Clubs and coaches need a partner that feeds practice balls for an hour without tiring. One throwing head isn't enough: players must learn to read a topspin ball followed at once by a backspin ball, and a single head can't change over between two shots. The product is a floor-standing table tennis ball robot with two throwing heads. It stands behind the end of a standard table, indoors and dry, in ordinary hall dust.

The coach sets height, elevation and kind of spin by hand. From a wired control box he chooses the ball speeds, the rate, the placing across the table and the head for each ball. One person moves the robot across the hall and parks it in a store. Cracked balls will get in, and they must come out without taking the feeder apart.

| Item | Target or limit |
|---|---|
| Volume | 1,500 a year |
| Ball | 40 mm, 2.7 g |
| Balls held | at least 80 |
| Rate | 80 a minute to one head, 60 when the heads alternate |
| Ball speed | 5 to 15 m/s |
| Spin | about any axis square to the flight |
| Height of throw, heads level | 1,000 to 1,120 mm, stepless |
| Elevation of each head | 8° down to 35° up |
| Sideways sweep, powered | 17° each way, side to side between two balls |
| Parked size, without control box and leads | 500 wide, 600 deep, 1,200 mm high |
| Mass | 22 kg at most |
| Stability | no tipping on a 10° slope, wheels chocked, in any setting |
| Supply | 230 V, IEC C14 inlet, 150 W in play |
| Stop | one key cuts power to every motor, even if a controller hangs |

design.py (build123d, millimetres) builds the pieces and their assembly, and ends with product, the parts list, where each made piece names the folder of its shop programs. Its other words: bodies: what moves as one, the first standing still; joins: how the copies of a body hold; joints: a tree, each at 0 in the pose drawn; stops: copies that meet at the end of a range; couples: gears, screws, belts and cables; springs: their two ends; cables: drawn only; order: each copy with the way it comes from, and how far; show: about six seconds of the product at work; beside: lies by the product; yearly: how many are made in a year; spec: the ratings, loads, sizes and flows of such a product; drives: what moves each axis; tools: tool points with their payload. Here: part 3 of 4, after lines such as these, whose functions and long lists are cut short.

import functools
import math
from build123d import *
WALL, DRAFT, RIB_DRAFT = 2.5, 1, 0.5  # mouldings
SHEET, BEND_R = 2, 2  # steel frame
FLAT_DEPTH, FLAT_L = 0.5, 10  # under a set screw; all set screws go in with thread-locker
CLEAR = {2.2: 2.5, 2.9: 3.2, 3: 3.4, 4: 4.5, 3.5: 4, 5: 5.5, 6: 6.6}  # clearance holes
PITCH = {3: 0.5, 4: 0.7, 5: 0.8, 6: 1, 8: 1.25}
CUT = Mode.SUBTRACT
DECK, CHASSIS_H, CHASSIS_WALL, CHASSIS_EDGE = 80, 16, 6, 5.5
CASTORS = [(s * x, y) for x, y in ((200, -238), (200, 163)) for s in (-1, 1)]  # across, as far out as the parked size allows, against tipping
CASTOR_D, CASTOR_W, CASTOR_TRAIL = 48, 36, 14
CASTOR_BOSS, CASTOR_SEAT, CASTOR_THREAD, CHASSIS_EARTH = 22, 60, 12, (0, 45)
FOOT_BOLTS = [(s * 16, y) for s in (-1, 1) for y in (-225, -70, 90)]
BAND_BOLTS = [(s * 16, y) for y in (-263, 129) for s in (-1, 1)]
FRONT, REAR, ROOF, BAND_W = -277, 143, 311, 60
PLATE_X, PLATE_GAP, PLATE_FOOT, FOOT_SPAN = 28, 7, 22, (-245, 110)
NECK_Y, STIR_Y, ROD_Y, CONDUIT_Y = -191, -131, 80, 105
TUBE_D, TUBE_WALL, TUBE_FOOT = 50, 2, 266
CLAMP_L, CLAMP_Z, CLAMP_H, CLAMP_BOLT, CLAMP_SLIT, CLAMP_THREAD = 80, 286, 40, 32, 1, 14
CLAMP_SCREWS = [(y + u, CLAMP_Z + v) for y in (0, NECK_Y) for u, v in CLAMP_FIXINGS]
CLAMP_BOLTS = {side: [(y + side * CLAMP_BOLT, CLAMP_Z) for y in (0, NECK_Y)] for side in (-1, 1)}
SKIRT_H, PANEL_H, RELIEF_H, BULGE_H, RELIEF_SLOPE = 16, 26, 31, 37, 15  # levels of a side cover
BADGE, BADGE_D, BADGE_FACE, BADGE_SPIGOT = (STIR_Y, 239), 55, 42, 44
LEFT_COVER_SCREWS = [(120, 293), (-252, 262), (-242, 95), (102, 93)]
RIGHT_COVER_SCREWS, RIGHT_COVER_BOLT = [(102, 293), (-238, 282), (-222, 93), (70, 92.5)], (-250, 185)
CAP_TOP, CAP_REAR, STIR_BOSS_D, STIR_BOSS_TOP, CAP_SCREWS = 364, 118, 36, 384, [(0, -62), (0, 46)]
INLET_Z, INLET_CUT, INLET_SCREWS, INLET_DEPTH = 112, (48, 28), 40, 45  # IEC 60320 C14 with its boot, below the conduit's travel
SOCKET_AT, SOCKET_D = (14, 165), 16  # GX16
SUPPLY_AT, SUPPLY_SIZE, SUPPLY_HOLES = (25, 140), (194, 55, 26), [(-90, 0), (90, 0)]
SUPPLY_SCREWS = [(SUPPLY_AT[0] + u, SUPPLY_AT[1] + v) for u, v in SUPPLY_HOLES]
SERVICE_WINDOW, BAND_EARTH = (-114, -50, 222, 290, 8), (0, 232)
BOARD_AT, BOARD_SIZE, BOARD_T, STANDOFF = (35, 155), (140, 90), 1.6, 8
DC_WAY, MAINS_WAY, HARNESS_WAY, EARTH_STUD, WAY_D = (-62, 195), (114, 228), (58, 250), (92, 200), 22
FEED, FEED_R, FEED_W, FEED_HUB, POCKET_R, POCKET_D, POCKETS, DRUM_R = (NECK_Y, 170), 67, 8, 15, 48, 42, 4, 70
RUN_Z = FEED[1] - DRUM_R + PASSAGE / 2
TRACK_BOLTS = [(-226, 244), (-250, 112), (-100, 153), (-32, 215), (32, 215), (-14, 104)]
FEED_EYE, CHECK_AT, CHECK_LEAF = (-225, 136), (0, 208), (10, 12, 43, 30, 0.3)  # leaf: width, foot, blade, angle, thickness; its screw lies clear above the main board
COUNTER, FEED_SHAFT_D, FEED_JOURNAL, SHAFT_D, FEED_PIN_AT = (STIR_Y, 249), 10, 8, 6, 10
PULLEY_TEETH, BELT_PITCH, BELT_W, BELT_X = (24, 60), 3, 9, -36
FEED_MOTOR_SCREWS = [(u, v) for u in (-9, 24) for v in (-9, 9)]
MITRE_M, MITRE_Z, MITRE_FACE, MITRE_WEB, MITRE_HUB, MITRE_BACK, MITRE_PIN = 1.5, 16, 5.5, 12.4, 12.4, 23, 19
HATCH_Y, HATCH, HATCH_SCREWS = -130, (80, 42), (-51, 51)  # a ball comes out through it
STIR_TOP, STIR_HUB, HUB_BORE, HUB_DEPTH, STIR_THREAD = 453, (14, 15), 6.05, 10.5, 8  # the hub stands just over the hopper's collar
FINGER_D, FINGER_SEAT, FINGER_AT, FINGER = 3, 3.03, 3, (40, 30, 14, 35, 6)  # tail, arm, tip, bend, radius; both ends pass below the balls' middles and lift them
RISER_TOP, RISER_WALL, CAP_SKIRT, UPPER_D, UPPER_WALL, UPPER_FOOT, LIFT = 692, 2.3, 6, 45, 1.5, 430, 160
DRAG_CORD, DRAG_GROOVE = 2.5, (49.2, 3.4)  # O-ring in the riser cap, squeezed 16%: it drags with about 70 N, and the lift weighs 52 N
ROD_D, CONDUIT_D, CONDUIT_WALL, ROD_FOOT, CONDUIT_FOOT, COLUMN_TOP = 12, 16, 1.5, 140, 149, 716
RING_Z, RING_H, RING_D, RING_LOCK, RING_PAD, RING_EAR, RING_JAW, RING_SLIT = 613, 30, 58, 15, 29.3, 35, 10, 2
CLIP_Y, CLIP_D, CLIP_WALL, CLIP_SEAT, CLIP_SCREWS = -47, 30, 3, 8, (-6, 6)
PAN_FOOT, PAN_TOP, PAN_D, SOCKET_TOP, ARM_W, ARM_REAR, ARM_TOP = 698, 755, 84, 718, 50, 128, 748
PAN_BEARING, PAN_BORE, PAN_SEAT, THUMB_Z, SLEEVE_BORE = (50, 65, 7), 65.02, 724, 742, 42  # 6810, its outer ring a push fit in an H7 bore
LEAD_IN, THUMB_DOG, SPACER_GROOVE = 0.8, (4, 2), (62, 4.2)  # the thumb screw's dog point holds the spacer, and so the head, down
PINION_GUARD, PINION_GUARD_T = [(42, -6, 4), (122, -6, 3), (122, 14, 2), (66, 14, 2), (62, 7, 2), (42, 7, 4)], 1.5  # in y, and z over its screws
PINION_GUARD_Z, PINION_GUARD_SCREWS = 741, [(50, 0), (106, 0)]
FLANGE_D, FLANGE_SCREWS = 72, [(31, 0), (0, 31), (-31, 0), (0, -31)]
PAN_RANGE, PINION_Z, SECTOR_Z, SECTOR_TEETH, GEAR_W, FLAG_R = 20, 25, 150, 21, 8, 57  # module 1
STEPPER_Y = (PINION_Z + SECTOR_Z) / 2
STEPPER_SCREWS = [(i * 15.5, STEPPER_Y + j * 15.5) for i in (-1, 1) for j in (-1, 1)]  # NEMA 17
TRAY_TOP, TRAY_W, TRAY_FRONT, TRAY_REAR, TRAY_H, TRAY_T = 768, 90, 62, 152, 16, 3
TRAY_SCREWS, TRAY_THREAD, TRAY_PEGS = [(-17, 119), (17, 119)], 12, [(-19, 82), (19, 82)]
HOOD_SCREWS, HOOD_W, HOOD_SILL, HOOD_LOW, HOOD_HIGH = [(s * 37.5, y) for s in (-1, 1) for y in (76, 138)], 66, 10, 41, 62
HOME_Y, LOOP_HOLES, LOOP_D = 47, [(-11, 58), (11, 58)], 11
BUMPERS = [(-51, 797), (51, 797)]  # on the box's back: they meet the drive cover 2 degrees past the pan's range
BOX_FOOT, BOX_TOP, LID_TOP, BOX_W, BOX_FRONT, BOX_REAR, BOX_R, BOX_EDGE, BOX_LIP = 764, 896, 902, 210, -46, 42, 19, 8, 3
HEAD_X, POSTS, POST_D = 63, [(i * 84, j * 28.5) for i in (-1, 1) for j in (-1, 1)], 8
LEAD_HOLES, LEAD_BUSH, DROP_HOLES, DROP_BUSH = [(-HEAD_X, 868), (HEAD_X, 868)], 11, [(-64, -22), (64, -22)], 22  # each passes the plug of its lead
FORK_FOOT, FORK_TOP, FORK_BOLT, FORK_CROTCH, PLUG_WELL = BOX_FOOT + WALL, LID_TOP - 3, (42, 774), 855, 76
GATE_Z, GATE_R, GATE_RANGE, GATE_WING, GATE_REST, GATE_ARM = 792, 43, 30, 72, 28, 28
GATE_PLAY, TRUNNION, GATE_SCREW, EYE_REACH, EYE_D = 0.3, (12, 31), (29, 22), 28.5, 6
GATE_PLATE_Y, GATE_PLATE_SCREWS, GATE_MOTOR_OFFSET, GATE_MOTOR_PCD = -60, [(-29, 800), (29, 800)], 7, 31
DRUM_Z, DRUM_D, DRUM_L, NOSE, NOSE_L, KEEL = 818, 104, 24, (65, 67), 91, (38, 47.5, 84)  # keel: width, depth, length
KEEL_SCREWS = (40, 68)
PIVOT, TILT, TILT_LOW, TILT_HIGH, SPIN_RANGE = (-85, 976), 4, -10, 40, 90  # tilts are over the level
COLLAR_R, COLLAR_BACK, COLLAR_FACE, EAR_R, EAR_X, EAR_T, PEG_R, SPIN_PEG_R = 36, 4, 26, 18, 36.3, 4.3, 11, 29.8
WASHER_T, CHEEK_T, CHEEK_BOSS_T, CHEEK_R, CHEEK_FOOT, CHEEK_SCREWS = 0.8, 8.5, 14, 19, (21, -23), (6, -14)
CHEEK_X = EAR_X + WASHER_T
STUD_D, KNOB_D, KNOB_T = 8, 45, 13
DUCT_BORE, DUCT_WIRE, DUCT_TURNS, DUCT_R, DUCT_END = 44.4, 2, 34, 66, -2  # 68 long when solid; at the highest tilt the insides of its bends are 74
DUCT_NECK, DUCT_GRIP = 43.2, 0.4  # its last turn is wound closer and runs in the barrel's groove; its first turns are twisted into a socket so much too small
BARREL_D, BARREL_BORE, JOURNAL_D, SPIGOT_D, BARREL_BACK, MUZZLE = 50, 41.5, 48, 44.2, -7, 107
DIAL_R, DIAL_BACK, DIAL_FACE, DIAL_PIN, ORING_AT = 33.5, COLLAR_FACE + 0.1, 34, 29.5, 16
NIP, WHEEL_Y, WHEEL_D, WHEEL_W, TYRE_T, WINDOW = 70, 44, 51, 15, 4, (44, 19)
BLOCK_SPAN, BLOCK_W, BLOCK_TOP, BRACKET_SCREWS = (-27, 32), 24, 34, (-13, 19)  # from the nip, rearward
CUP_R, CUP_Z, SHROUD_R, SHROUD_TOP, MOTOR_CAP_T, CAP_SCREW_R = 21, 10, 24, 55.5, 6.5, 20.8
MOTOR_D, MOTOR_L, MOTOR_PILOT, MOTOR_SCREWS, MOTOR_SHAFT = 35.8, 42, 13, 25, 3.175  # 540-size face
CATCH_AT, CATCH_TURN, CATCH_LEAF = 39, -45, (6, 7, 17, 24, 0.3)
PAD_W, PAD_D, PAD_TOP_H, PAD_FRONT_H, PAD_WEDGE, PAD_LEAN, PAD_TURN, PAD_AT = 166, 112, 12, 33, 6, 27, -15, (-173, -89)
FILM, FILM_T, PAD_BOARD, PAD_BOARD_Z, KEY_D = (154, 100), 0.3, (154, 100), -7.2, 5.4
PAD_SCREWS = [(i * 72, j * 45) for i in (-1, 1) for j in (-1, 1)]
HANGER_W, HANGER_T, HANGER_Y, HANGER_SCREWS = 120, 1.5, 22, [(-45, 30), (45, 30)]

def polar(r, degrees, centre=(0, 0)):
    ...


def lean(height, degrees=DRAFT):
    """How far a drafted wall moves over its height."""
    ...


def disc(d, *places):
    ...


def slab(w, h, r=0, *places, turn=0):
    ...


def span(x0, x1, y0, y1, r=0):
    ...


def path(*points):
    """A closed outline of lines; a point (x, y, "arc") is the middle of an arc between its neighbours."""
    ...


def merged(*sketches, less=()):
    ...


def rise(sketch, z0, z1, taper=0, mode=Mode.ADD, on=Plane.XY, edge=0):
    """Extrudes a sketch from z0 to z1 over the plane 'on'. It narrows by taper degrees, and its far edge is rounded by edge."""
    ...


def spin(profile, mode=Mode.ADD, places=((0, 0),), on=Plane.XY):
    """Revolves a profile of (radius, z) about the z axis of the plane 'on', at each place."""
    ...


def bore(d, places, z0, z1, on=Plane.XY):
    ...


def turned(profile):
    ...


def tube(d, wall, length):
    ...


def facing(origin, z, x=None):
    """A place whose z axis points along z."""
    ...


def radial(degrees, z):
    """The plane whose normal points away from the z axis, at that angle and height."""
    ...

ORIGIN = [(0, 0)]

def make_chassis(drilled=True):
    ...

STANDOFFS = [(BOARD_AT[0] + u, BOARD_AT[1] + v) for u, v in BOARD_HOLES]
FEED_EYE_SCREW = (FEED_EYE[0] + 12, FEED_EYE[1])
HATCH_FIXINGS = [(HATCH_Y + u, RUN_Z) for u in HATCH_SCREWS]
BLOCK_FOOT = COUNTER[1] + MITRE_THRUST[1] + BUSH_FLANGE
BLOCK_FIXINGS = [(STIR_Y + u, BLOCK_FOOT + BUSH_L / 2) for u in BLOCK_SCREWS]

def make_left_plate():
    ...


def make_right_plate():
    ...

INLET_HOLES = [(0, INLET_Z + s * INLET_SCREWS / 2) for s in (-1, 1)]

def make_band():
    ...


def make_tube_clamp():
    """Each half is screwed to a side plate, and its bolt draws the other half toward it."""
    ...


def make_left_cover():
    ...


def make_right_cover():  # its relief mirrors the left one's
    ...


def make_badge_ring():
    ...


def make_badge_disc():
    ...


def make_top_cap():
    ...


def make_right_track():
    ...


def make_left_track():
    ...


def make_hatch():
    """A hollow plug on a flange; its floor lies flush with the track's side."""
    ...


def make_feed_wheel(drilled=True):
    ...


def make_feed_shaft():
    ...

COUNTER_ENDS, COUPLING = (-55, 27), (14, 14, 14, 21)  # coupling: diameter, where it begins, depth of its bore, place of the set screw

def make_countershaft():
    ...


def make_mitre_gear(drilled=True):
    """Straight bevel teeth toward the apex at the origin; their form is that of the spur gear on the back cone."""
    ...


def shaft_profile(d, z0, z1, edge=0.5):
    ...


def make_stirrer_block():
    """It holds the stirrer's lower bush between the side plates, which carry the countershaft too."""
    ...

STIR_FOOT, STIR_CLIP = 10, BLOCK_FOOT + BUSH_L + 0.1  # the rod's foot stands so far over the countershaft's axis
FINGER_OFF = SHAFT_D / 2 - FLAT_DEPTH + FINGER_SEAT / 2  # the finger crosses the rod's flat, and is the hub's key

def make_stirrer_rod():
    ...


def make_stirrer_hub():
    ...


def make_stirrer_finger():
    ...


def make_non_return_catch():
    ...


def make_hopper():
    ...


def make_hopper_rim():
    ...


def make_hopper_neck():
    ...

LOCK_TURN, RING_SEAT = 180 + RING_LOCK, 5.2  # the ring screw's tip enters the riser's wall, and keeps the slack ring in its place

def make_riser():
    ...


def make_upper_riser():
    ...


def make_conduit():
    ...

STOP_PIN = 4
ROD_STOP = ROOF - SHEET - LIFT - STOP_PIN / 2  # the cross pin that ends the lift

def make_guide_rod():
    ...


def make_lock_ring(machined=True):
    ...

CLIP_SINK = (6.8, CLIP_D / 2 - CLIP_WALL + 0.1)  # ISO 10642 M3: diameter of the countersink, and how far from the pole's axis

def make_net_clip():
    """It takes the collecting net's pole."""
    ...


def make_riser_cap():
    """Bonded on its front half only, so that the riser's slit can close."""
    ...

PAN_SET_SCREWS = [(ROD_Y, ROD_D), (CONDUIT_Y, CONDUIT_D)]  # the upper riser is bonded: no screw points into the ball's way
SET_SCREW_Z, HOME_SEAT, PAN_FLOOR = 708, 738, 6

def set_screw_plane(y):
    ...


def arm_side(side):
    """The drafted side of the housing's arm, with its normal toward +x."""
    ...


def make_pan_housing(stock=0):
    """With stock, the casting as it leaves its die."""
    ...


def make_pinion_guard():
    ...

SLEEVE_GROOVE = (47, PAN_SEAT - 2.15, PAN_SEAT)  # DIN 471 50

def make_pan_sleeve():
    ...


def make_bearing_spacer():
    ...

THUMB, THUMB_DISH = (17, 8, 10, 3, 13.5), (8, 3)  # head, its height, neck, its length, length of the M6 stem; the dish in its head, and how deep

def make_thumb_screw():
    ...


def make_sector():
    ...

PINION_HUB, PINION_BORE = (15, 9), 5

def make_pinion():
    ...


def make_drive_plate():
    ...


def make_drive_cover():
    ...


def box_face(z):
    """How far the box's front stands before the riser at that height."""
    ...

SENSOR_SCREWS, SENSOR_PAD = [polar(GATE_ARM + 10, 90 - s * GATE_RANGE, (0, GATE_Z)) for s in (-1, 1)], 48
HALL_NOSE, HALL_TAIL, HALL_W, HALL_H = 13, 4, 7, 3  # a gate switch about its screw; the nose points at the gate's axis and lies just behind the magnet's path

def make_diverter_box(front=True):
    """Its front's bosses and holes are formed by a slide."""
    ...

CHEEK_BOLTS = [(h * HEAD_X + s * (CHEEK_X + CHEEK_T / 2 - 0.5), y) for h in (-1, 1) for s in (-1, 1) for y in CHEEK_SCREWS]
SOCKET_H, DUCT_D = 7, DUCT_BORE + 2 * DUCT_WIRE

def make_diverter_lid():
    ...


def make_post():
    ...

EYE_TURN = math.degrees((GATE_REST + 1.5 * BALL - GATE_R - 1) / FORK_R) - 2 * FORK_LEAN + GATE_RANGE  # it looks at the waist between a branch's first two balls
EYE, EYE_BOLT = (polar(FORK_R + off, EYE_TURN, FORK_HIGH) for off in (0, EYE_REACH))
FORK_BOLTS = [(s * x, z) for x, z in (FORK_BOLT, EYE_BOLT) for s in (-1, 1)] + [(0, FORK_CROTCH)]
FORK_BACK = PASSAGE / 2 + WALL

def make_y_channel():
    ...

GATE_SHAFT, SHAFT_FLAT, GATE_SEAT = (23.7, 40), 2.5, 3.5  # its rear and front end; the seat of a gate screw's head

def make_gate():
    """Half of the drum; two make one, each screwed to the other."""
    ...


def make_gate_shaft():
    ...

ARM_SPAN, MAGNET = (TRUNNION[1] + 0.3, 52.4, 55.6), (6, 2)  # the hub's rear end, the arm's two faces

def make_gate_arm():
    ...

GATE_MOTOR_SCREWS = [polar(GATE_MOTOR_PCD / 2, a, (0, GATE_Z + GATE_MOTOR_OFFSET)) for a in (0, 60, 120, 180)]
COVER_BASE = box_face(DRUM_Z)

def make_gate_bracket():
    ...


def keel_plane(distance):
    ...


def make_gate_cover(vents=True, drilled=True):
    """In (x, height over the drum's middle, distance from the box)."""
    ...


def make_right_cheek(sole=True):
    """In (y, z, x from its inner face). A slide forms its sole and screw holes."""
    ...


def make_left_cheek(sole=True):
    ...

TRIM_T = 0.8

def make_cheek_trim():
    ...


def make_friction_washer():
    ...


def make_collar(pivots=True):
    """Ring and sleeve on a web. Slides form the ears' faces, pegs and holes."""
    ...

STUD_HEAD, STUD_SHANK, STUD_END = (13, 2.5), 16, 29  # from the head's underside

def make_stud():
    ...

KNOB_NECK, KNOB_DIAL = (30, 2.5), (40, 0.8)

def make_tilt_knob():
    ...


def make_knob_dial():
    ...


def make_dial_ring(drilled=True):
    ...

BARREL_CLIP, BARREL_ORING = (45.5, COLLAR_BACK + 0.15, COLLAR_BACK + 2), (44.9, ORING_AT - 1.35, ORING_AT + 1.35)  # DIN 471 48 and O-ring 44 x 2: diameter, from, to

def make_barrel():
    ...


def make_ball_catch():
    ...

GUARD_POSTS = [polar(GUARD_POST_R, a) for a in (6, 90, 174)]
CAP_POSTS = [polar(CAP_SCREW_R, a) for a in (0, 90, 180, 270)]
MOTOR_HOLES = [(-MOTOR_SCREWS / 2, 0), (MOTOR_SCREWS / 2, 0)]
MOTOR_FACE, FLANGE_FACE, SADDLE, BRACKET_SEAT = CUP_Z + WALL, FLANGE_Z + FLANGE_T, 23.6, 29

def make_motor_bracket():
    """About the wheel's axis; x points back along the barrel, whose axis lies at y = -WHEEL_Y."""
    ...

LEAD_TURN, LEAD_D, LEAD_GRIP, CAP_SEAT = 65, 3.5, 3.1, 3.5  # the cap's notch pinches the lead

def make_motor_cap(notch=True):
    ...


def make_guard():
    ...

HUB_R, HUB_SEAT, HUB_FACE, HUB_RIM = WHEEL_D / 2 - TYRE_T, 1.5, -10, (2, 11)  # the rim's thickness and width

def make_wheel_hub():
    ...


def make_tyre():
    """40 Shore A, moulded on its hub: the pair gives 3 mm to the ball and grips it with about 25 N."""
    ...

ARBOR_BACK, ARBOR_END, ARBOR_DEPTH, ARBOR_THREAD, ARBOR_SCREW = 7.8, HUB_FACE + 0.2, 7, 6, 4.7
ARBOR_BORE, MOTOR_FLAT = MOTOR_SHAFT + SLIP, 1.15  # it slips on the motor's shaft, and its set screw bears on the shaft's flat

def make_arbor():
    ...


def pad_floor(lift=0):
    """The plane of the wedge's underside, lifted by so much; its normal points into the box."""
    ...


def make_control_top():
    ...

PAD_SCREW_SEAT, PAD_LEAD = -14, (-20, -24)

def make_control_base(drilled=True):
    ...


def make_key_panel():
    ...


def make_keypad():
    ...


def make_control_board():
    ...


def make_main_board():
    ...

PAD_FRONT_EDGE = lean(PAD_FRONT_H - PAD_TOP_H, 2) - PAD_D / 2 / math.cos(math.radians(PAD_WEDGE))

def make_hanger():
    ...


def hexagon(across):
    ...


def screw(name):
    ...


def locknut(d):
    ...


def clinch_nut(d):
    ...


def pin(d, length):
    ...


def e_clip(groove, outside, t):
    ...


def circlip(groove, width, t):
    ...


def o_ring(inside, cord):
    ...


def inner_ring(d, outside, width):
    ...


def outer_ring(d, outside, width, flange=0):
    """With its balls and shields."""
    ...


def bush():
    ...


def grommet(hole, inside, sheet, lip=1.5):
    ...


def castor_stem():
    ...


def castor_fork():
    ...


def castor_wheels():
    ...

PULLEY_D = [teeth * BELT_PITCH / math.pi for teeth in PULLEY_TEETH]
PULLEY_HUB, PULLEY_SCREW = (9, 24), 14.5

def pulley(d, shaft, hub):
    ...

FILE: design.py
def belt():
    small, large = (d / 2 - 0.4 for d in PULLEY_D)
    along = math.degrees(math.atan2(COUNTER[1] - FEED[1], COUNTER[0] - FEED[0]))
    wrap = math.degrees(math.acos((large - small) / math.dist(FEED, COUNTER)))
    loop = lambda t: path(polar(small + t, along - wrap, COUNTER), (*polar(small + t, along, COUNTER), "arc"), polar(small + t, along + wrap, COUNTER),
                          polar(large + t, along + wrap, FEED), (*polar(large + t, along + 180, FEED), "arc"), polar(large + t, along - wrap, FEED))
    with BuildPart() as part:
        rise(merged(loop(1.5), less=[loop(0)]), -BELT_W, 0)
    return part.part


def motor_shaft(d, z0, z1, flat=0, flat_from=0):
    with BuildPart() as part:
        spin(shaft_profile(d, z0, z1, 0.3))
        if flat:
            rise(span(-d, d, flat, d), flat_from, z1, mode=CUT)
    return part.part


def feed_motor():
    """Worm gearmotor; its face lies on z = 0 and its shaft points to -z."""
    with BuildPart() as part:
        rise(span(-15, 31, -16, 16, 2), 0, 22)
        rise(disc(24.4, (0, 12.4)), 31, 62, on=Plane.YZ)
        bore(SHAFT_D + 0.1, ORIGIN, 0, 12)
        bore(3, FEED_MOTOR_SCREWS, 0, 6)
    return part.part


def stepper():
    with BuildPart() as part:
        rise(merged(path(*[(i * a, j * b) for i, j, k in ((1, 1, 1), (-1, 1, -1), (-1, -1, 1), (1, -1, -1)) for a, b in ((21, 17), (17, 21))[::k]])), 0, 40)
        rise(disc(22), 0, -2)
        rise(span(-8, 8, 21, 25), 29, 39)
        bore(5.1, ORIGIN, -2, 30)
        bore(3, [(x, y - STEPPER_Y) for x, y in STEPPER_SCREWS], 0, 4.5)
    return part.part


def gate_motor():
    centre = (0, GATE_MOTOR_OFFSET)
    with BuildPart() as part:
        rise(disc(37, centre), 0, 24)
        rise(disc(33, centre), 24, 54)
        rise(disc(12), 0, -6)
        bore(SHAFT_D + 0.1, ORIGIN, -6, 10)
        bore(3, [(x, z - GATE_Z) for x, z in GATE_MOTOR_SCREWS], 0, 5)
    return part.part


def wheel_motor():
    r, shaft, back = MOTOR_D / 2, MOTOR_SHAFT / 2 + 0.03, MOTOR_L
    with BuildPart() as part:
        spin([(shaft, -4), (MOTOR_PILOT / 2, -4), (MOTOR_PILOT / 2, 0), (r - 1, 0), (r, 1), (r, back), (6, back), (6, back + 3), (0, back + 3), (0, back), (shaft, back)])
        bore(3, MOTOR_HOLES, 0, 4.5)
    return part.part


def sensor(size, hole, slot=False):
    """A small switch with one screw hole at the origin; size is its reach along x, both ways, its width and its height."""
    back, ahead, w, h = size
    with BuildPart() as part:
        rise(span(-back, ahead, -w / 2, w / 2, 1), 0, h)
        if slot:
            rise(slab(2.5, w, 0, *[(FLAG_R - HOME_Y + s * 3.5, 0) for s in (-1, 1)]), h, 17)
        bore(hole, ORIGIN, 0, h)
    return part.part


BLOCK_RISE, BLOCK_SOCKETS = (11, 23), [(x, z) for z in (-6, 6) for x in (-9.5, 0, 9.5)]  # a plug block's underside and top over its bolt, and the sockets in its top


def terminal_block():
    """It stands on a tab; the harness plugs into its end."""
    low, high = BLOCK_RISE
    with BuildPart() as part:
        rise(span(-4.5, 4.5, -4.5, low), 0, 2)
        rise(span(-15, 15, low, high, 1), -12, 12)
        rise(slab(7.5, 6, 0, *BLOCK_SOCKETS), -high, 2 - high, mode=CUT, on=Plane.XZ)
        rise(slab(8, 16, 0, ((low + high) / 2, 3)), -15, -14, mode=CUT, on=Plane.YZ)
        bore(CLEAR[4], ORIGIN, 0, 2)
    return part.part


def ball_eye():
    """Its nose enters the channel's side."""
    with BuildPart() as part:
        rise(slab(EYE_REACH + 9, 9, 4.5, (EYE_REACH / 2, 0)), 0, 2)
        rise(span(8, EYE_REACH + 5, -5, 5, 1), 0, 5)
        rise(disc(EYE_D, (EYE_REACH, 0)), 0, -2)
        bore(CLEAR[4], ORIGIN, 0, 2)
    return part.part


def supply():
    length, width, h = SUPPLY_SIZE
    with BuildPart() as part:
        rise(slab(length, width), 0, SHEET)
        rise(span(-length / 2, length / 2, -width / 2, -8), SHEET, 20)  # covered terminals
        rise(slab(length - 36, width), SHEET, h)
        bore(CLEAR[3], SUPPLY_HOLES, 0, SHEET)
    return part.part


def inlet():
    with BuildPart() as part:
        rise(slab(58, 48, 6), 0, 3)
        rise(slab(INLET_CUT[0] - 0.6, INLET_CUT[1] - 0.6, 2), 0, -INLET_DEPTH)
        rise(slab(17, 23, 3, (-13, 0)), 3, -12, mode=CUT)
        rise(slab(4, 2, 0, (-12, -7), (-12, 7), (-16, 0)), -12, 0)
        rise(slab(13, 19, 1, (15, 0)), 3, 6)
        rise(slab(7, 22, 1, (2, 0)), 3, 3.8)
        bore(CLEAR[3], [(0, s * INLET_SCREWS / 2) for s in (-1, 1)], 0, 3)
    return part.part


def control_socket():
    return turned([(0, -12), (SOCKET_D / 2, -12), (SOCKET_D / 2, 0), (9.5, 0), (9.5, 2), (SOCKET_D / 2, 2), (SOCKET_D / 2, 7), (6, 7), (6, 0), (0, 0)])


def socket_nut():
    with BuildPart() as part:
        rise(hexagon(19), 0, 3)
        bore(SOCKET_D, ORIGIN, 0, 3)
    return part.part


def control_plug():
    return turned([(0, 0), (6, 0), (6, 7), (8, 7), (8, 2.5), (9, 2.5), (9, 11), (7, 11), (7, 22), (4.5, 27), (0, 27)])


def duct():
    """Open-wound spring, from the lid's socket round to the barrel; about the socket's middle."""
    turn, tilt = 90 - TILT, math.radians(TILT)
    lead = DUCT_R * math.tan(math.radians(turn / 2))
    up, bend = PIVOT[1] + PIVOT[0] * math.tan(tilt) - lead - LID_TOP, DUCT_R * math.radians(turn)
    length = up + bend - PIVOT[0] / math.cos(tilt) - lead + DUCT_END

    def across(s, d):
        angle = math.degrees(min(max(s - up, 0), bend) / DUCT_R)
        return Pos(0, -DUCT_R, min(s, up)) * Rot(X=angle) * Pos(0, DUCT_R, max(s - up - bend, 0)) * Wire.make_circle(d / 2)

    with BuildPart() as part:
        add(Solid.make_loft([across(length * k / (2 * DUCT_TURNS), DUCT_D - 1.8 * (k % 2 == 0)) for k in range(2 * DUCT_TURNS + 1)], ruled=True))
        add(Solid.make_loft([across(s, DUCT_BORE) for s in (-1, *(up + bend * k / 15 for k in range(16)), length - DUCT_WIRE)], ruled=True), mode=CUT)
        add(Solid.make_loft([across(s, DUCT_NECK) for s in (length - 2 * DUCT_WIRE, length + 1)], ruled=True), mode=CUT)
    return part.part


# ================================================================ Where the copies stand
HERE, UP, DOWN, LEFT, RIGHT, AHEAD, BEHIND = Location(), (0, 0, 1), (0, 0, -1), (-1, 0, 0), (1, 0, 0), (0, -1, 0), (0, 1, 0)
SIDE, FACE, OUTSIDE = Plane.YZ.location, Plane.XZ.location, PLATE_X + SHEET


def on_side(x, places, way):
    return [facing((x, y, z), way, (0, 1, 0)) for y, z in places]


def on_level(z, places, way=UP):
    return [facing((x, y, z), way) for x, y in places]


def on_front(distance, places, way=AHEAD):
    return [facing((x, -distance, z), way) for x, z in places]


def within(frames, places):
    return [frame * place for frame in frames for place in places]


HEADS = [Pos(s * HEAD_X, *PIVOT) * Rot(X=90 - TILT) for s in (-1, 1)]
WHEELS = within(HEADS, [Rot(Z=a) * facing((0, WHEEL_Y, NIP), RIGHT, DOWN) for a in (0, 180)])  # upper and lower of each head
EARS = lambda x, sides=(-1, 1): [facing((s * x, 0, 0), (s, 0, 0)) for s in sides]
KNOBS = lambda x, out=1: [head * EARS(x, [s * out])[0] for head, s in zip(HEADS, (-1, 1))]
MOTOR_CAPS = [wheel * Pos(0, 0, SHROUD_TOP) * Rot(Z=180 * (k % 2 == 0)) for k, wheel in enumerate(WHEELS)]
FEED_AXIS, COUNTER_AXIS, STIR_AXIS, GATE_AXIS = Pos(0, *FEED) * SIDE, Pos(0, *COUNTER) * SIDE, Pos(0, *COUNTER) * Rot(Z=90), Pos(0, 0, GATE_Z) * FACE
PULLEYS = [on_side(BELT_X, [at], LEFT)[0] for at in (COUNTER, FEED)]
PINION_AXIS = Pos(0, STEPPER_Y, BOX_FOOT - GEAR_W) * Rot(Z=90)
PAD_EDGE = (Rot(X=PAD_LEAN) * pad_floor().location * Pos(0, PAD_FRONT_EDGE, 0)).position
PAD = Pos(*PAD_AT) * Rot(Z=PAD_TURN) * Pos(-PAD_EDGE) * Rot(X=PAD_LEAN)
RING = Pos(0, 0, RING_Z)
CATCH = radial(CATCH_TURN, CATCH_AT).offset(BARREL_D / 2).location
HUB = Pos(0, STIR_Y, STIR_TOP - HUB_DEPTH - 0.3) * Rot(Z=90 + 180 / MITRE_Z)
SENSORS = [FACE * Pos(*at, SENSOR_PAD) * Rot(Z=90 - s * GATE_RANGE) for at, s in zip(SENSOR_SCREWS, (-1, 1))]
CASTOR_AXLES = [(x, y - CASTOR_TRAIL, CASTOR_D / 2) for x, y in CASTORS]
HALVES, BOARD_X = [Rot(Z=180) * FACE, FACE], PLATE_X + STANDOFF  # rear and front half of the Y-channel
GATES = within(HALVES, [Pos(0, GATE_Z)])

BLACK, WHITE, STEEL, ALU = "black plastic", "#f1edf0 plastic", "zinc steel", "aluminium"
ABS, NYLON, POM, TURNING, AL = "ABS", "PA6-GF30", "acetal (POM)", "free-cutting steel 11SMnPb30", "aluminium 6061-T6"
RUBBER = {"material": "rubber", "finish": "black rubber"}
PIECES, SHAPES, PLACES = {}, {}, {}


def made(name, function, material, finish, body, places, **words):
    PIECES[name] = {"folder": function.__name__[5:], "material": material, "finish": finish, **words}
    SHAPES[name], PLACES[name] = function, (body, places)


def bought(name, sold_as, shape, body, places, **words):
    PIECES[name] = {"bought": sold_as, **words}
    SHAPES[name], PLACES[name] = shape, (body, places)


def screws(name, size, body, places, **words):
    bought(name, size, lambda: screw(size), body, places, **words)


def thread(d, places, z0, z1, male=False, pitch=None):
    return [{"male": male, "d": d, "pitch": pitch or PITCH[d], "from": [*at, z0], "to": [*at, z1]} for at in places]


def cross_thread(d, turn, z, r0, r1):
    return [{"male": False, "d": d, "pitch": PITCH[d], "from": [*polar(r1, turn), z], "to": [*polar(r0, turn), z]}]


TILTS, SPINS = ["tilt 1", "tilt 2"], ["spin 1", "spin 2"]
ROTORS = [f"{level} wheel {n}" for n in (1, 2) for level in ("upper", "lower")]
CASTOR_NAME = "twin-wheel swivel castor 48 mm with brake, M8 x 10 stem"

# ---- Chassis and cabinet
made("Chassis", make_chassis, "cast iron", "#26242a paint", "base", [HERE])
bought("Castor stem", CASTOR_NAME, castor_stem, "base", on_level(CASTOR_SEAT, CASTORS), finish=STEEL, grams=25, threads=thread(8, ORIGIN, 0, 10, True))
bought("Castor fork", CASTOR_NAME, castor_fork, [f"swivel {n}" for n in range(1, 5)], on_level(0, CASTORS), finish=BLACK, grams=20)
bought("Castor wheels", CASTOR_NAME, castor_wheels, [f"castor {n}" for n in range(1, 5)], [Pos(*at) * SIDE for at in CASTOR_AXLES], finish=BLACK, grams=40)
made("Left plate", make_left_plate, "steel DC01", STEEL, "base", [SIDE])
made("Right plate", make_right_plate, "steel DC01", STEEL, "base", [SIDE])

made("Band", make_band, "steel DC01", "#2c2a30 paint", "base", [HERE])
bought("Foot nut", "CLINCH M5", lambda: clinch_nut(5), "base", on_level(DECK + SHEET, FOOT_BOLTS + BAND_BOLTS))
screws("Foot bolt", "ISO4762 M5x12", "base", on_level(DECK - CHASSIS_WALL, FOOT_BOLTS + BAND_BOLTS, DOWN))
made("Tube clamp", make_tube_clamp, "aluminium 6063-T6", ALU, "base", [Pos(0, y, CLAMP_Z) * Rot(Z=a) for a in (0, 180) for y in (0, NECK_Y)])
screws("Clamp bolt", "ISO4762 M6x40", "base", on_side(-PLATE_X, CLAMP_BOLTS[-1], LEFT) + on_side(PLATE_X, CLAMP_BOLTS[1], RIGHT))
screws("Clamp screw", "ISO4762 M5x12", "base", on_side(-OUTSIDE, CLAMP_SCREWS, LEFT) + on_side(OUTSIDE, CLAMP_SCREWS, RIGHT))
made("Left cover", make_left_cover, "ABS V0", WHITE, "base", [Pos(-BAND_W / 2, 0, 0) * SIDE])
made("Right cover", make_right_cover, "ABS V0", WHITE, "base", [Pos(BAND_W / 2, 0, 0) * SIDE])
screws("Left cover screw", "TAPPING 3.5x9.5", "base", on_side(-PLATE_X, LEFT_COVER_SCREWS, RIGHT))
bought("Cover nut", "CLINCH M4", lambda: clinch_nut(4), "base", on_side(PLATE_X, RIGHT_COVER_SCREWS + [RIGHT_COVER_BOLT], LEFT))
screws("Right cover screw", "ISO7045 M4x20", "base", on_side(BAND_W / 2 + SKIRT_H, RIGHT_COVER_SCREWS, RIGHT))
screws("Right cover bolt", "ISO4762 M4x35", "base", on_side(BAND_W / 2 + RELIEF_H, [RIGHT_COVER_BOLT], RIGHT))
made("Badge ring", make_badge_ring, ABS, "chrome", "base", on_side(-BAND_W / 2 - BULGE_H, [BADGE], LEFT))
made("Badge disc", make_badge_disc, ABS, "#3d2466 plastic", "base", on_side(-BAND_W / 2 - BULGE_H - 1, [BADGE], LEFT))
made("Top cap", make_top_cap, ABS, BLACK, "base", [HERE])
bought("Cap nut", "CLINCH M4", lambda: clinch_nut(4), "base", on_level(ROOF - SHEET, CAP_SCREWS, DOWN))
screws("Cap screw", "ISO4762 M4x8", "base", on_level(ROOF + 3, CAP_SCREWS), finish="blackened steel")

# ---- Electrics in the cabinet
bought("Power supply", "enclosed power supply 230 V to 24 V 8.4 A 200 W, 194 x 55 x 26, with terminal covers", supply, "base", on_side(-OUTSIDE, [SUPPLY_AT], LEFT), finish=ALU, grams=470)
screws("Supply screw", "ISO7045 M3x6", "base", on_side(-OUTSIDE - SHEET, SUPPLY_SCREWS, LEFT))
bought("Supply nut", "CLINCH M3", lambda: clinch_nut(3), "base", on_side(-PLATE_X, SUPPLY_SCREWS, RIGHT))
bought("Mains inlet", "IEC 60320 C14 inlet 230 V with mains switch, fuse T2A and insulating boot", inlet, "base", on_front(-REAR, [(0, INLET_Z)], BEHIND), finish=BLACK, grams=35)
screws("Inlet screw", "ISO7045 M3x8", "base", on_front(-REAR - 3, INLET_HOLES, BEHIND))
bought("Inlet nut", "CLINCH M3", lambda: clinch_nut(3), "base", on_front(SHEET - REAR, INLET_HOLES))
LUG_T, EARTH_LUGS = 0.8, on_side(-OUTSIDE, [EARTH_STUD], LEFT) + on_front(SHEET - REAR, [BAND_EARTH]) + on_level(DECK, [CHASSIS_EARTH])  # on bare metal: frame, band, chassis
screws("Earth screw", "ISO7045 M4x10", "base", within(EARTH_LUGS[:2], on_level(-SHEET, ORIGIN, DOWN)))
bought("Earth lug", "toothed ring terminal M4 for the earth wire", lambda: tube(9, 2.35, LUG_T), "base", EARTH_LUGS, finish="brass", material="brass C260")
bought("Earth nut", "ISO10511 M4", lambda: locknut(4), "base", within(EARTH_LUGS[:2], on_level(LUG_T, ORIGIN)))
screws("Chassis earth screw", "ISO7045 M4x6", "base", within(EARTH_LUGS[2:], on_level(LUG_T, ORIGIN)))
bought("Frame grommet", "rubber grommet 22 x 16 x 2", lambda: grommet(WAY_D, 16, SHEET), "base",
       on_side(-PLATE_X, [DC_WAY, MAINS_WAY], LEFT) + on_side(PLATE_X, [DC_WAY, HARNESS_WAY], RIGHT), **RUBBER)
bought("Control socket", "GX16 panel socket, 5 pins, keyed", control_socket, "base", on_front(-REAR, [SOCKET_AT], BEHIND), finish="chrome", grams=10,
       threads=thread(16, ORIGIN, 0, -12, True, 1) + thread(16, ORIGIN, 2, 7, True, 1))
bought("Socket nut", "GX16 panel nut M16x1", socket_nut, "base", on_front(SHEET - REAR, [SOCKET_AT]), finish="chrome", grams=3, threads=thread(16, ORIGIN, 0, 3, pitch=1))
bought("Control plug", "GX16 cable plug, 5 pins, keyed", control_plug, "base", on_front(-REAR, [SOCKET_AT], BEHIND), finish="chrome", grams=15, threads=thread(16, ORIGIN, 2.5, 7, pitch=1))
made("Main board", make_main_board, "FR4", "green", "base", [Pos(BOARD_X, *BOARD_AT) * SIDE])
bought("Board standoff", "STANDOFF M3x8", lambda: tube(4.2, 0.6, STANDOFF), "base", on_side(PLATE_X, STANDOFFS, RIGHT))
screws("Board screw", "ISO7045 M3x6", "base", on_side(BOARD_X + BOARD_T, STANDOFFS, RIGHT))

# ---- Feeder
FEED_MOTOR, BEARING_8, BEARING_6 = "DC motor with worm gear, 24 V 10 W, 100:1, 60 rpm, 0.6 N m", "flanged ball bearing F688ZZ 8x16x5", "flanged ball bearing F686ZZ 6x13x5"
made("Left track", make_left_track, ABS, BLACK, "base", [SIDE])
made("Right track", make_right_track, ABS, BLACK, "base", [SIDE])
screws("Track bolt", "ISO4762 M4x65", "base", on_side(-OUTSIDE, TRACK_BOLTS, LEFT))
bought("Track nut", "CLINCH M4", lambda: clinch_nut(4), "base", on_side(OUTSIDE, TRACK_BOLTS, RIGHT))
made("Hatch", make_hatch, ABS, BLACK, "base", on_side(OUTSIDE, [(HATCH_Y, RUN_Z)], RIGHT))
screws("Hatch screw", "ISO7045 M4x8", "base", on_side(OUTSIDE + WALL, HATCH_FIXINGS, RIGHT))
bought("Hatch nut", "CLINCH M4", lambda: clinch_nut(4), "base", on_side(PLATE_X, HATCH_FIXINGS, LEFT))
made("Non-return catch", make_non_return_catch, "stainless spring steel 301", "stainless steel", "base", [facing((OUTSIDE, *CHECK_AT), RIGHT, UP)], flexible=True)
screws("Non-return screw", "ISO7045 M3x4", "base", on_side(OUTSIDE + CHECK_LEAF[4], [CHECK_AT], RIGHT))
bought("Ball counter", "reflective infrared sensor 5 V", lambda: sensor((18, 4, 10, 6), 3.2), "base", on_side(OUTSIDE, [FEED_EYE_SCREW], RIGHT), finish=BLACK, grams=3)
screws("Counter screw", "ISO7045 M3x10", "base", on_side(OUTSIDE + 6, [FEED_EYE_SCREW], RIGHT))
bought("Feeder nut", "CLINCH M3", lambda: clinch_nut(3), "base", on_side(PLATE_X, [CHECK_AT, FEED_EYE_SCREW], LEFT))
made("Feed wheel", make_feed_wheel, POM, "white plastic", "feed", [FEED_AXIS])
made("Feed shaft", make_feed_shaft, TURNING, "steel", "feed", [FEED_AXIS])
bought("Feed pin", "spring pin ISO 8752 3x16", lambda: pin(3, 16), "feed", [FEED_AXIS * facing((0, -8, FEED_PIN_AT), BEHIND)], finish="blackened steel", material="spring steel")
FEED_BEARINGS = on_side(1 - PLATE_X, [FEED], LEFT) + on_side(PLATE_X - 1, [FEED], RIGHT)
bought("Feed bearing", BEARING_8, lambda: outer_ring(8, 16, 5, 18), "base", FEED_BEARINGS, finish="steel", grams=3)
bought("Feed bearing race", BEARING_8, lambda: inner_ring(8, 16, 5), "feed", FEED_BEARINGS, finish="steel", grams=1.5)
bought("Counter bearing", BEARING_6, lambda: outer_ring(6, 13, 5, 15), "base", on_side(1 - PLATE_X, [COUNTER], LEFT), finish="steel", grams=2)
bought("Counter bearing race", BEARING_6, lambda: inner_ring(6, 13, 5), "countershaft", on_side(1 - PLATE_X, [COUNTER], LEFT), finish="steel", grams=1)
bought("Feed motor", FEED_MOTOR, feed_motor, "base", on_side(OUTSIDE, [COUNTER], RIGHT), finish="steel", grams=170, threads=thread(3, FEED_MOTOR_SCREWS, 0, 6))
bought("Feed motor shaft", FEED_MOTOR, lambda: motor_shaft(SHAFT_D, -11.9, 15, SHAFT_FLAT, 3), "countershaft", [facing((OUTSIDE, *COUNTER), LEFT, AHEAD)], finish="steel")
screws("Feed motor screw", "ISO4762 M3x6", "base", on_side(PLATE_X, [(COUNTER[0] + u, COUNTER[1] + v) for u, v in FEED_MOTOR_SCREWS], LEFT))
made("Countershaft", make_countershaft, TURNING, "steel", "countershaft", [COUNTER_AXIS])
screws("Coupling screw", "ISO4026 M4x5", "countershaft", [COUNTER_AXIS * radial(90, COUPLING[3]).offset(SHAFT_FLAT + 5).location])
bought("Small pulley", "timing pulley HTD 3M 24 teeth, bore 6", lambda: pulley(PULLEY_D[0], SHAFT_D, PULLEY_HUB[0]), "countershaft", PULLEYS[:1], finish=ALU, grams=18,
       threads=cross_thread(4, 90, PULLEY_SCREW, 3, PULLEY_HUB[0]))
bought("Large pulley", "timing pulley HTD 3M 60 teeth, bore 8", lambda: pulley(PULLEY_D[1], FEED_JOURNAL, PULLEY_HUB[1]), "feed", PULLEYS[1:], finish=ALU, grams=90,
       threads=cross_thread(4, 90, PULLEY_SCREW, 4, PULLEY_HUB[1]))
screws("Pulley screw", "ISO4026 M4x6", ["countershaft", "feed"], [at * radial(90, PULLEY_SCREW).offset(d / 2 - FLAT_DEPTH + 6).location for at, d in zip(PULLEYS, (SHAFT_D, FEED_JOURNAL))])
bought("Belt", "timing belt HTD 327-3M-9", belt, "base", [Pos(BELT_X, 0, 0) * SIDE], **RUBBER, grams=8)
MITRES = [facing((0, *COUNTER), LEFT, (0, 1, 0)), STIR_AXIS * Rot(Z=180 / MITRE_Z)]
made("Mitre gear", make_mitre_gear, POM, "white plastic", ["countershaft", "stirrer"], MITRES)
bought("Mitre pin", "spring pin ISO 8752 2x12", lambda: pin(2, 12), ["countershaft", "stirrer"], within(MITRES, [facing((0, -6, MITRE_PIN), BEHIND)]), finish="blackened steel", material="spring steel")
made("Stirrer rod", make_stirrer_rod, "stainless steel 303", "stainless steel", "stirrer", MITRES[1:])
made("Stirrer block", make_stirrer_block, AL, ALU, "base", [Pos(0, STIR_Y, BLOCK_FOOT)])
screws("Block screw", "ISO4762 M4x10", "base", on_side(-OUTSIDE, BLOCK_FIXINGS, LEFT) + on_side(OUTSIDE, BLOCK_FIXINGS, RIGHT))
bought("Stirrer bush", "sintered bronze flanged bush 6x10x12", bush, "base", on_level(BLOCK_FOOT, [(0, STIR_Y)], DOWN) + on_level(STIR_BOSS_TOP, [(0, STIR_Y)]), finish="bronze", material="sintered bronze")
bought("Stirrer clip", "DIN6799 4", lambda: e_clip(4, 9, 0.7), "stirrer", [Pos(0, STIR_Y, STIR_CLIP)])
made("Stirrer hub", make_stirrer_hub, AL, ALU, "stirrer", [HUB])
screws("Stirrer screw", "ISO7045 M3x10", "stirrer", [HUB * Pos(0, 0, STIR_HUB[1])])
made("Stirrer finger", make_stirrer_finger, "stainless steel 304", "stainless steel", "stirrer", [HUB * Pos(0, -FINGER_OFF, FINGER_AT)])

# ---- Hopper and column
made("Hopper neck", make_hopper_neck, "aluminium 6063-T6", ALU, "base", [Pos(0, NECK_Y, TUBE_FOOT)])
made("Hopper", make_hopper, ABS, WHITE, "base", [HERE])
made("Hopper rim", make_hopper_rim, ABS, BLACK, "base", [HERE])
made("Riser", make_riser, "aluminium 6063-T6", ALU, "base", [Pos(0, 0, TUBE_FOOT)])
made("Lock ring", make_lock_ring, "aluminium A380", ALU, "base", [RING])
screws("Ring screw", "ISO7380 M5x6", "base", [RING * radial(LOCK_TURN, 0).offset(RING_PAD).location], finish=STEEL)
made("Net clip", make_net_clip, "aluminium 6063-T6", ALU, "base", [RING * Pos(0, CLIP_Y)])
screws("Clip screw", "ISO10642 M3x8", "base", on_front(-CLIP_Y - CLIP_SINK[1] - 0.04, [(0, RING_Z + z) for z in CLIP_SCREWS]), finish="blackened steel")
HEIGHT_LOCK, HEIGHT_SCREW = RING * facing((-RING_JAW, RING_EAR, 0), LEFT), 2 * RING_JAW  # it draws the ring's jaws together, and the ring the slit riser on the upper one
screws("Height screw", f"ISO4762 M5x{HEIGHT_SCREW}", "height lock", [HEIGHT_LOCK], finish=STEEL)
made("Riser cap", make_riser_cap, ABS, BLACK, "base", [Pos(0, 0, RISER_TOP)])
bought("Drag ring", "ORING 44x2.5", lambda: o_ring((UPPER_D + DRAG_GROOVE[0]) / 2 - DRAG_CORD, DRAG_CORD), "base", [Pos(0, 0, RISER_TOP + DRAG_GROOVE[1] / 2)])
made("Upper riser", make_upper_riser, "aluminium 6063-T6", ALU, "lift", [Pos(0, 0, UPPER_FOOT)])
made("Guide rod", make_guide_rod, "stainless steel 304", "stainless steel", "lift", [Pos(0, ROD_Y, 0)])
bought("Stop pin", "spring pin ISO 8752 4x20", lambda: pin(STOP_PIN, 20), "lift", on_side(-10, [(ROD_Y, ROD_STOP)], RIGHT), finish="blackened steel", material="spring steel")
made("Conduit", make_conduit, "aluminium 6063-T6", ALU, "lift", [Pos(0, CONDUIT_Y, CONDUIT_FOOT)])

# ---- Pan unit
STEPPER, BEARING_50 = "stepper motor NEMA 17, 24 V drive, 1.2 A, 0.42 N m", "thin-section ball bearing 6810-2Z 50x65x7"
PAN_BEARINGS = [Pos(0, 0, PAN_SEAT), Pos(0, 0, PAN_TOP - PAN_BEARING[2])]
made("Pan housing", make_pan_housing, "aluminium A356", "#1d1c20 paint", "lift", [HERE])
screws("Housing screw", "ISO4026 M5x12", "lift", [set_screw_plane(y).offset(d / 2 + 12).location for y, d in PAN_SET_SCREWS], finish="blackened steel")
made("Pinion guard", make_pinion_guard, "steel DC01", "#1d1c20 paint", "lift", [arm_side(s).offset(-PINION_GUARD_T * (s < 0)).location for s in (-1, 1)])
screws("Pinion guard screw", "ISO7045 M3x6", "lift", [arm_side(s).location * at for s in (-1, 1) for at in on_level(s * PINION_GUARD_T, PINION_GUARD_SCREWS, (0, 0, s))], finish="blackened steel")
bought("Pan bearing", BEARING_50, lambda: outer_ring(*PAN_BEARING), "lift", PAN_BEARINGS, finish="steel", grams=32)
bought("Pan bearing race", BEARING_50, lambda: inner_ring(*PAN_BEARING), "pan", PAN_BEARINGS, finish="steel", grams=20)
made("Bearing spacer", make_bearing_spacer, AL, ALU, "lift", [Pos(0, 0, PAN_SEAT + PAN_BEARING[2])])
made("Thumb screw", make_thumb_screw, TURNING, "blackened steel", "lift", [radial(-90, THUMB_Z).offset(SPACER_GROOVE[0] / 2).location], threads=thread(6, ORIGIN, THUMB_DOG[1], THUMB[4] - 2, True))
PIECES["Pan housing"]["threads"] = cross_thread(6, -90, THUMB_Z, PAN_BEARING[1] / 2, PAN_D / 2)
made("Pan sleeve", make_pan_sleeve, AL, ALU, "pan", [HERE])
bought("Sleeve circlip", "circlip DIN 471 50x2", lambda: circlip(SLEEVE_GROOVE[0], 3.6, 2), "pan", [Pos(0, 0, PAN_SEAT - 2)], finish="blackened steel", material="spring steel", flexible=True)
made("Sector", make_sector, POM, BLACK, "pan", [HERE])
bought("Home switch", "slotted optical switch 5 V", lambda: sensor((3.5, 15, 7, 3), 3.2, True), "lift", [Pos(0, HOME_Y, HOME_SEAT) * Rot(Z=90)], finish=BLACK, grams=3)
screws("Home screw", "ISO7045 M3x8", "lift", on_level(HOME_SEAT + 3, [(0, HOME_Y)]))
bought("Housing bush", "split strain relief bush 11 x 5", lambda: grommet(LOOP_D, 5, PAN_FLOOR, 0.7), "lift", on_level(PAN_FOOT, LOOP_HOLES), **RUBBER)
made("Drive plate", make_drive_plate, NYLON, BLACK, "lift", [HERE])
screws("Drive plate screw", "ISO4762 M4x30", "lift", on_level(TRAY_TOP, TRAY_SCREWS))
bought("Pan motor", STEPPER, stepper, "lift", [Pos(0, STEPPER_Y, TRAY_TOP)], finish="blackened steel", grams=330, threads=thread(3, [(x, y - STEPPER_Y) for x, y in STEPPER_SCREWS], 0, 4.5))
bought("Pan motor shaft", STEPPER, lambda: motor_shaft(PINION_BORE, -29.9, 23, 2, 8), "pinion", [facing((0, STEPPER_Y, TRAY_TOP), DOWN, LEFT)], finish="steel")
screws("Pan motor screw", "ISO10642 M3x6", "lift", on_level(TRAY_TOP - TRAY_T, STEPPER_SCREWS, DOWN))
made("Pinion", make_pinion, "brass C360", "brass", "pinion", [PINION_AXIS])
screws("Pinion screw", "ISO4026 M4x5", "pinion", [PINION_AXIS * radial(0, -PINION_HUB[1] / 2).offset(2 + 5).location])
made("Drive cover", make_drive_cover, ABS, WHITE, "lift", [Pos(0, 0, TRAY_TOP)])
screws("Drive cover screw", "TAPPING 2.9x9.5", "lift", on_level(TRAY_TOP - TRAY_T, HOOD_SCREWS, DOWN))

# ---- Diverter
GATE_MOTOR = "geared DC motor 37 mm, 24 V 6 W, 50:1, 100 rpm, 0.35 N m"
made("Diverter box", make_diverter_box, ABS, BLACK, "pan", [HERE])
screws("Flange screw", "ISO7380 M4x10", "pan", on_level(FORK_FOOT, FLANGE_SCREWS))
bought("Pan bumper", "FOOT 10x6", lambda: turned([(0, 0), (5, 0), (4.2, -6), (0, -6)]), "pan",
       [facing((x, BOX_REAR - lean(BOX_TOP - z, RIB_DRAFT), z), (0, -1, lean(1, RIB_DRAFT))) for x, z in BUMPERS])
bought("Lead bush", "split strain relief bush 11 for two leads", lambda: grommet(LEAD_BUSH, 7.4, WALL), "pan", on_front(box_face(LEAD_HOLES[0][1]) - WALL, LEAD_HOLES), **RUBBER)
bought("Harness bush", "split strain relief bush 22 x 5", lambda: grommet(DROP_BUSH, 5, WALL), "pan", on_level(BOX_FOOT, DROP_HOLES), **RUBBER)
made("Post", make_post, AL, ALU, "pan", on_level(FORK_FOOT, POSTS))
screws("Post screw", "ISO7380 M4x10", "pan", on_level(BOX_FOOT, POSTS, DOWN) + on_level(LID_TOP, POSTS), finish="blackened steel")
made("Y-channel", make_y_channel, ABS, BLACK, "pan", HALVES)
screws("Channel bolt", "ISO4762 M4x60", "pan", on_front(FORK_BACK, FORK_BOLTS[:-1]) + on_front(FORK_BACK + 2, FORK_BOLTS[-1:]))
bought("Channel nut", "ISO10511 M4", lambda: locknut(4), "pan", on_front(-FORK_BACK, FORK_BOLTS[:2], BEHIND) + on_front(-FORK_BACK - 2, FORK_BOLTS[2:], BEHIND))
LEAD_BLOCKS = within(HALVES, [Pos(0, FORK_CROTCH, FORK_BACK)])  # in the open well between the branches, sockets up, just under the lid
bought("Lead block", "plug block 24 V 5 A with keyed sockets", terminal_block, "pan", LEAD_BLOCKS, finish="white plastic", grams=10)
BALL_EYES = [HALVES[0] * Pos(s * EYE_BOLT[0], EYE_BOLT[1], FORK_BACK) * Rot(Z=90 + s * (90 + EYE_TURN)) for s in (1, -1)]
bought("Ball eye", "reflective infrared sensor 5 V", ball_eye, "pan", BALL_EYES, finish=BLACK, grams=3)
made("Gate", make_gate, POM, "white plastic", "gate", GATES)
screws("Gate screw", "TAPPING 2.9x9.5", "gate", within(GATES, on_level(GATE_SEAT, [GATE_SCREW])))
made("Gate shaft", make_gate_shaft, TURNING, "steel", "gate", [GATE_AXIS])
made("Gate arm", make_gate_arm, "zinc", "zinc", "gate", [GATE_AXIS])
bought("Gate magnet", "MAGNET 6x2", lambda: turned(shaft_profile(MAGNET[0], 0, MAGNET[1], 0.2)), "gate", [GATE_AXIS * Pos(0, GATE_ARM, ARM_SPAN[1])])
bought("Gate switch", "Hall switch 5 V in a flat housing", lambda: sensor((HALL_NOSE, HALL_TAIL, HALL_W, HALL_H), 3.2), "pan", SENSORS, finish=BLACK, grams=2)
screws("Gate switch screw", "TAPPING 2.9x9.5", "pan", on_front(SENSOR_PAD + HALL_H, SENSOR_SCREWS))
made("Gate bracket", make_gate_bracket, "steel DC01", STEEL, "pan", [HERE])
screws("Gate bracket screw", "TAPPING 3.5x13", "pan", on_front(SHEET - GATE_PLATE_Y, GATE_PLATE_SCREWS))
bought("Gate motor", GATE_MOTOR, gate_motor, "pan", [GATE_AXIS * Pos(0, 0, SHEET - GATE_PLATE_Y)], finish="steel", grams=190, threads=thread(3, [(x, z - GATE_Z) for x, z in GATE_MOTOR_SCREWS], 0, 5))
bought("Gate motor shaft", GATE_MOTOR, lambda: motor_shaft(SHAFT_D, -9.9, 21, SHAFT_FLAT, 6.1), "gate", [GATE_AXIS * Pos(0, 0, SHEET - GATE_PLATE_Y) * Rot(Y=180)], finish="steel")
screws("Gate motor screw", "ISO7045 M3x6", "pan", on_front(-GATE_PLATE_Y, GATE_MOTOR_SCREWS, BEHIND))
made("Gate cover", make_gate_cover, ABS, WHITE, "pan", [Pos(0, -COVER_BASE, DRUM_Z) * Rot(X=90 + RIB_DRAFT)])
screws("Gate cover screw", "ISO7045 M3x6", "pan", [keel_plane(distance).offset(-WALL).location * Rot(X=180) for distance in KEEL_SCREWS])
bought("Gate cover nut", "CLINCH M3", lambda: clinch_nut(3), "pan", [keel_plane(distance).offset(SHEET).location for distance in KEEL_SCREWS])
made("Diverter lid", make_diverter_lid, NYLON, BLACK, "pan", [HERE])

# ---- Necks and heads
WHEEL_MOTOR, ORANGE, RED = "brushed DC motor 36 x 42 mm, 24 V 17 W, 12000 rpm idle, 20 mN m at 1.1 A", "#f08a1e plastic", "#e0341e plastic"
made("Left cheek", make_left_cheek, NYLON, BLACK, "pan", [Pos(s * HEAD_X - CHEEK_X, 0, 0) * SIDE for s in (-1, 1)])
made("Right cheek", make_right_cheek, NYLON, BLACK, "pan", [Pos(s * HEAD_X + CHEEK_X, 0, 0) * SIDE for s in (-1, 1)])
made("Cheek trim", make_cheek_trim, "aluminium 5052-H32", ALU, "pan", [Pos(h * HEAD_X + s * (CHEEK_X + CHEEK_T - 0.4) - TRIM_T * (s < 0), 0, 0) * SIDE for h in (-1, 1) for s in (-1, 1)])
screws("Cheek screw", "TAPPING 2.9x9.5", "pan", on_level(FORK_TOP, CHEEK_BOLTS, DOWN))
bought("Duct", "spring duct, 44 mm bore, 34 open turns of 2 mm wire, one end turn reduced", duct, "pan", [Pos(s * HEAD_X, 0, LID_TOP) for s in (-1, 1)], finish="stainless steel", material="spring steel", grams=122, flexible=True)
made("Collar", make_collar, NYLON, BLACK, TILTS, HEADS)
made("Stud", make_stud, TURNING, STEEL, TILTS, within(HEADS, EARS(EAR_X - EAR_T)), threads=thread(6, ORIGIN, STUD_SHANK + 2, STUD_END, True))
made("Friction washer", make_friction_washer, POM, BLACK, TILTS, within(HEADS, EARS(EAR_X)))
made("Tilt knob", make_tilt_knob, AL, ALU, TILTS, KNOBS(CHEEK_X + CHEEK_BOSS_T), threads=thread(6, ORIGIN, 0, KNOB_NECK[1] + KNOB_T - KNOB_DIAL[1]))
made("Knob dial", make_knob_dial, "acrylic", BLACK, TILTS, KNOBS(CHEEK_X + CHEEK_BOSS_T + KNOB_NECK[1] + KNOB_T - KNOB_DIAL[1]))
bought("Pivot nut", "ISO7040 M6", lambda: locknut(6), TILTS, KNOBS(CHEEK_X + CHEEK_BOSS_T, -1))
made("Barrel", make_barrel, AL, ALU, SPINS, HEADS)
made("Dial ring", make_dial_ring, NYLON, BLACK, SPINS, HEADS)
bought("Dial pin", "spring pin ISO 8752 2x10", lambda: pin(2, 10), SPINS, within(HEADS, [radial(-90, DIAL_PIN).offset(BARREL_BORE / 2 + 0.5).location]), finish="blackened steel", material="spring steel")
bought("Spin ring", "ORING 44x2", lambda: o_ring(BARREL_ORING[0], 2), SPINS, within(HEADS, [Pos(0, 0, ORING_AT)]))

bought("Barrel circlip", "circlip DIN 471 48x1.75", lambda: circlip(BARREL_CLIP[0], 4, 1.75), SPINS, within(HEADS, [Pos(0, 0, BARREL_CLIP[1])]), finish="blackened steel", material="spring steel", flexible=True)
made("Ball catch", make_ball_catch, "stainless spring steel 301", "stainless steel", SPINS, within(HEADS, [CATCH]), flexible=True)
screws("Ball catch screw", "ISO7045 M3x4", SPINS, within(HEADS, [CATCH * Pos(0, 0, CATCH_LEAF[4])]))
made("Motor bracket", make_motor_bracket, NYLON, BLACK, SPINS, WHEELS)
screws("Bracket screw", "ISO4762 M4x8", SPINS, within(WHEELS, on_level(BRACKET_SEAT, [(s, -WHEEL_Y) for s in BRACKET_SCREWS])), finish="blackened steel")
bought("Wheel motor", WHEEL_MOTOR, wheel_motor, SPINS, within(WHEELS, [Pos(0, 0, MOTOR_FACE)]), finish="steel", grams=145, threads=thread(3, MOTOR_HOLES, 0, 4.5))
bought("Wheel motor shaft", WHEEL_MOTOR, lambda: motor_shaft(MOTOR_SHAFT, 0.1 - MOTOR_FACE - MOTOR_L, ARBOR_DEPTH - ARBOR_BACK - 0.2, MOTOR_FLAT, -ARBOR_BACK), ROTORS,
       within(WHEELS, [Rot(Y=180)]), finish="steel")
screws("Wheel motor screw", "ISO7045 M3x6", SPINS, within(WHEELS, on_level(CUP_Z, MOTOR_HOLES, DOWN)))
made("Motor cap", make_motor_cap, NYLON, BLACK, SPINS, MOTOR_CAPS)
screws("Motor cap screw", "TAPPING 2.2x9.5", SPINS, within(MOTOR_CAPS, on_level(CAP_SEAT, CAP_POSTS)), finish="blackened steel")
made("Arbor", make_arbor, "brass C360", "nickel", ROTORS, WHEELS)
screws("Arbor screw", "ISO4026 M3x4", ROTORS, within(WHEELS, [radial(90, ARBOR_SCREW).offset(MOTOR_FLAT + 4).location]), finish="blackened steel")
made("Upper hub", make_wheel_hub, ABS, ORANGE, ROTORS[::2], WHEELS[::2])
made("Lower hub", make_wheel_hub, ABS, RED, ROTORS[1::2], WHEELS[1::2])
made("Upper tyre", make_tyre, "TPE", ORANGE.replace("plastic", "rubber"), ROTORS[::2], WHEELS[::2])
made("Lower tyre", make_tyre, "TPE", RED.replace("plastic", "rubber"), ROTORS[1::2], WHEELS[1::2])
bought("Wheel washer", "large washer ISO 7093 M4, 4.3 x 12 x 1", lambda: tube(12, 3.85, 1), ROTORS, within(WHEELS, on_level(HUB_FACE, ORIGIN, DOWN)), finish=STEEL, material="steel DC01")
screws("Wheel screw", "ISO7045 M4x6", ROTORS, within(WHEELS, on_level(HUB_FACE - 1, ORIGIN, DOWN)))
made("Guard", make_guard, "PC", "clear", SPINS, WHEELS)
screws("Guard screw", "TAPPING 2.2x9.5", SPINS, within(WHEELS, on_level(FLANGE_FACE, GUARD_POSTS)), finish="blackened steel")

# ---- Control box
made("Control top", make_control_top, ABS, BLACK, "base", [PAD])
made("Control base", make_control_base, ABS, BLACK, "base", [PAD])
made("Key panel", make_key_panel, "PC", "#77767a plastic", "base", [PAD * Pos(0, 0, -FILM_T)])
made("Keypad", make_keypad, "silicone", "#e8963c rubber", "base", [PAD])
made("Control board", make_control_board, "FR4", "green", "base", [PAD * Pos(0, 0, PAD_BOARD_Z - BOARD_T)])
screws("Control screw", "TAPPING 2.9x13", "base", within([PAD], on_level(PAD_SCREW_SEAT, PAD_SCREWS, DOWN)))
made("Hanger", make_hanger, "steel DC01", "#26242a paint", "base", [PAD * pad_floor().location])
bought("Hanger nut", "CLINCH M3", lambda: clinch_nut(3), "base", within([PAD * pad_floor().location], on_level(-HANGER_T, HANGER_SCREWS, DOWN)))
screws("Hanger screw", "ISO7045 M3x6", "base", within([PAD * pad_floor().location], on_level(WALL, HANGER_SCREWS)))
bought("Lead grommet", "strain relief bush 8 x 5", lambda: grommet(8, 5, WALL), "base", [PAD * facing((PAD_LEAD[0], PAD_D / 2 - lean(PAD_LEAD[1] + PAD_TOP_H, 2) - WALL, PAD_LEAD[1]), BEHIND)],
       **RUBBER)


@functools.cache
def built(function):
    return function()
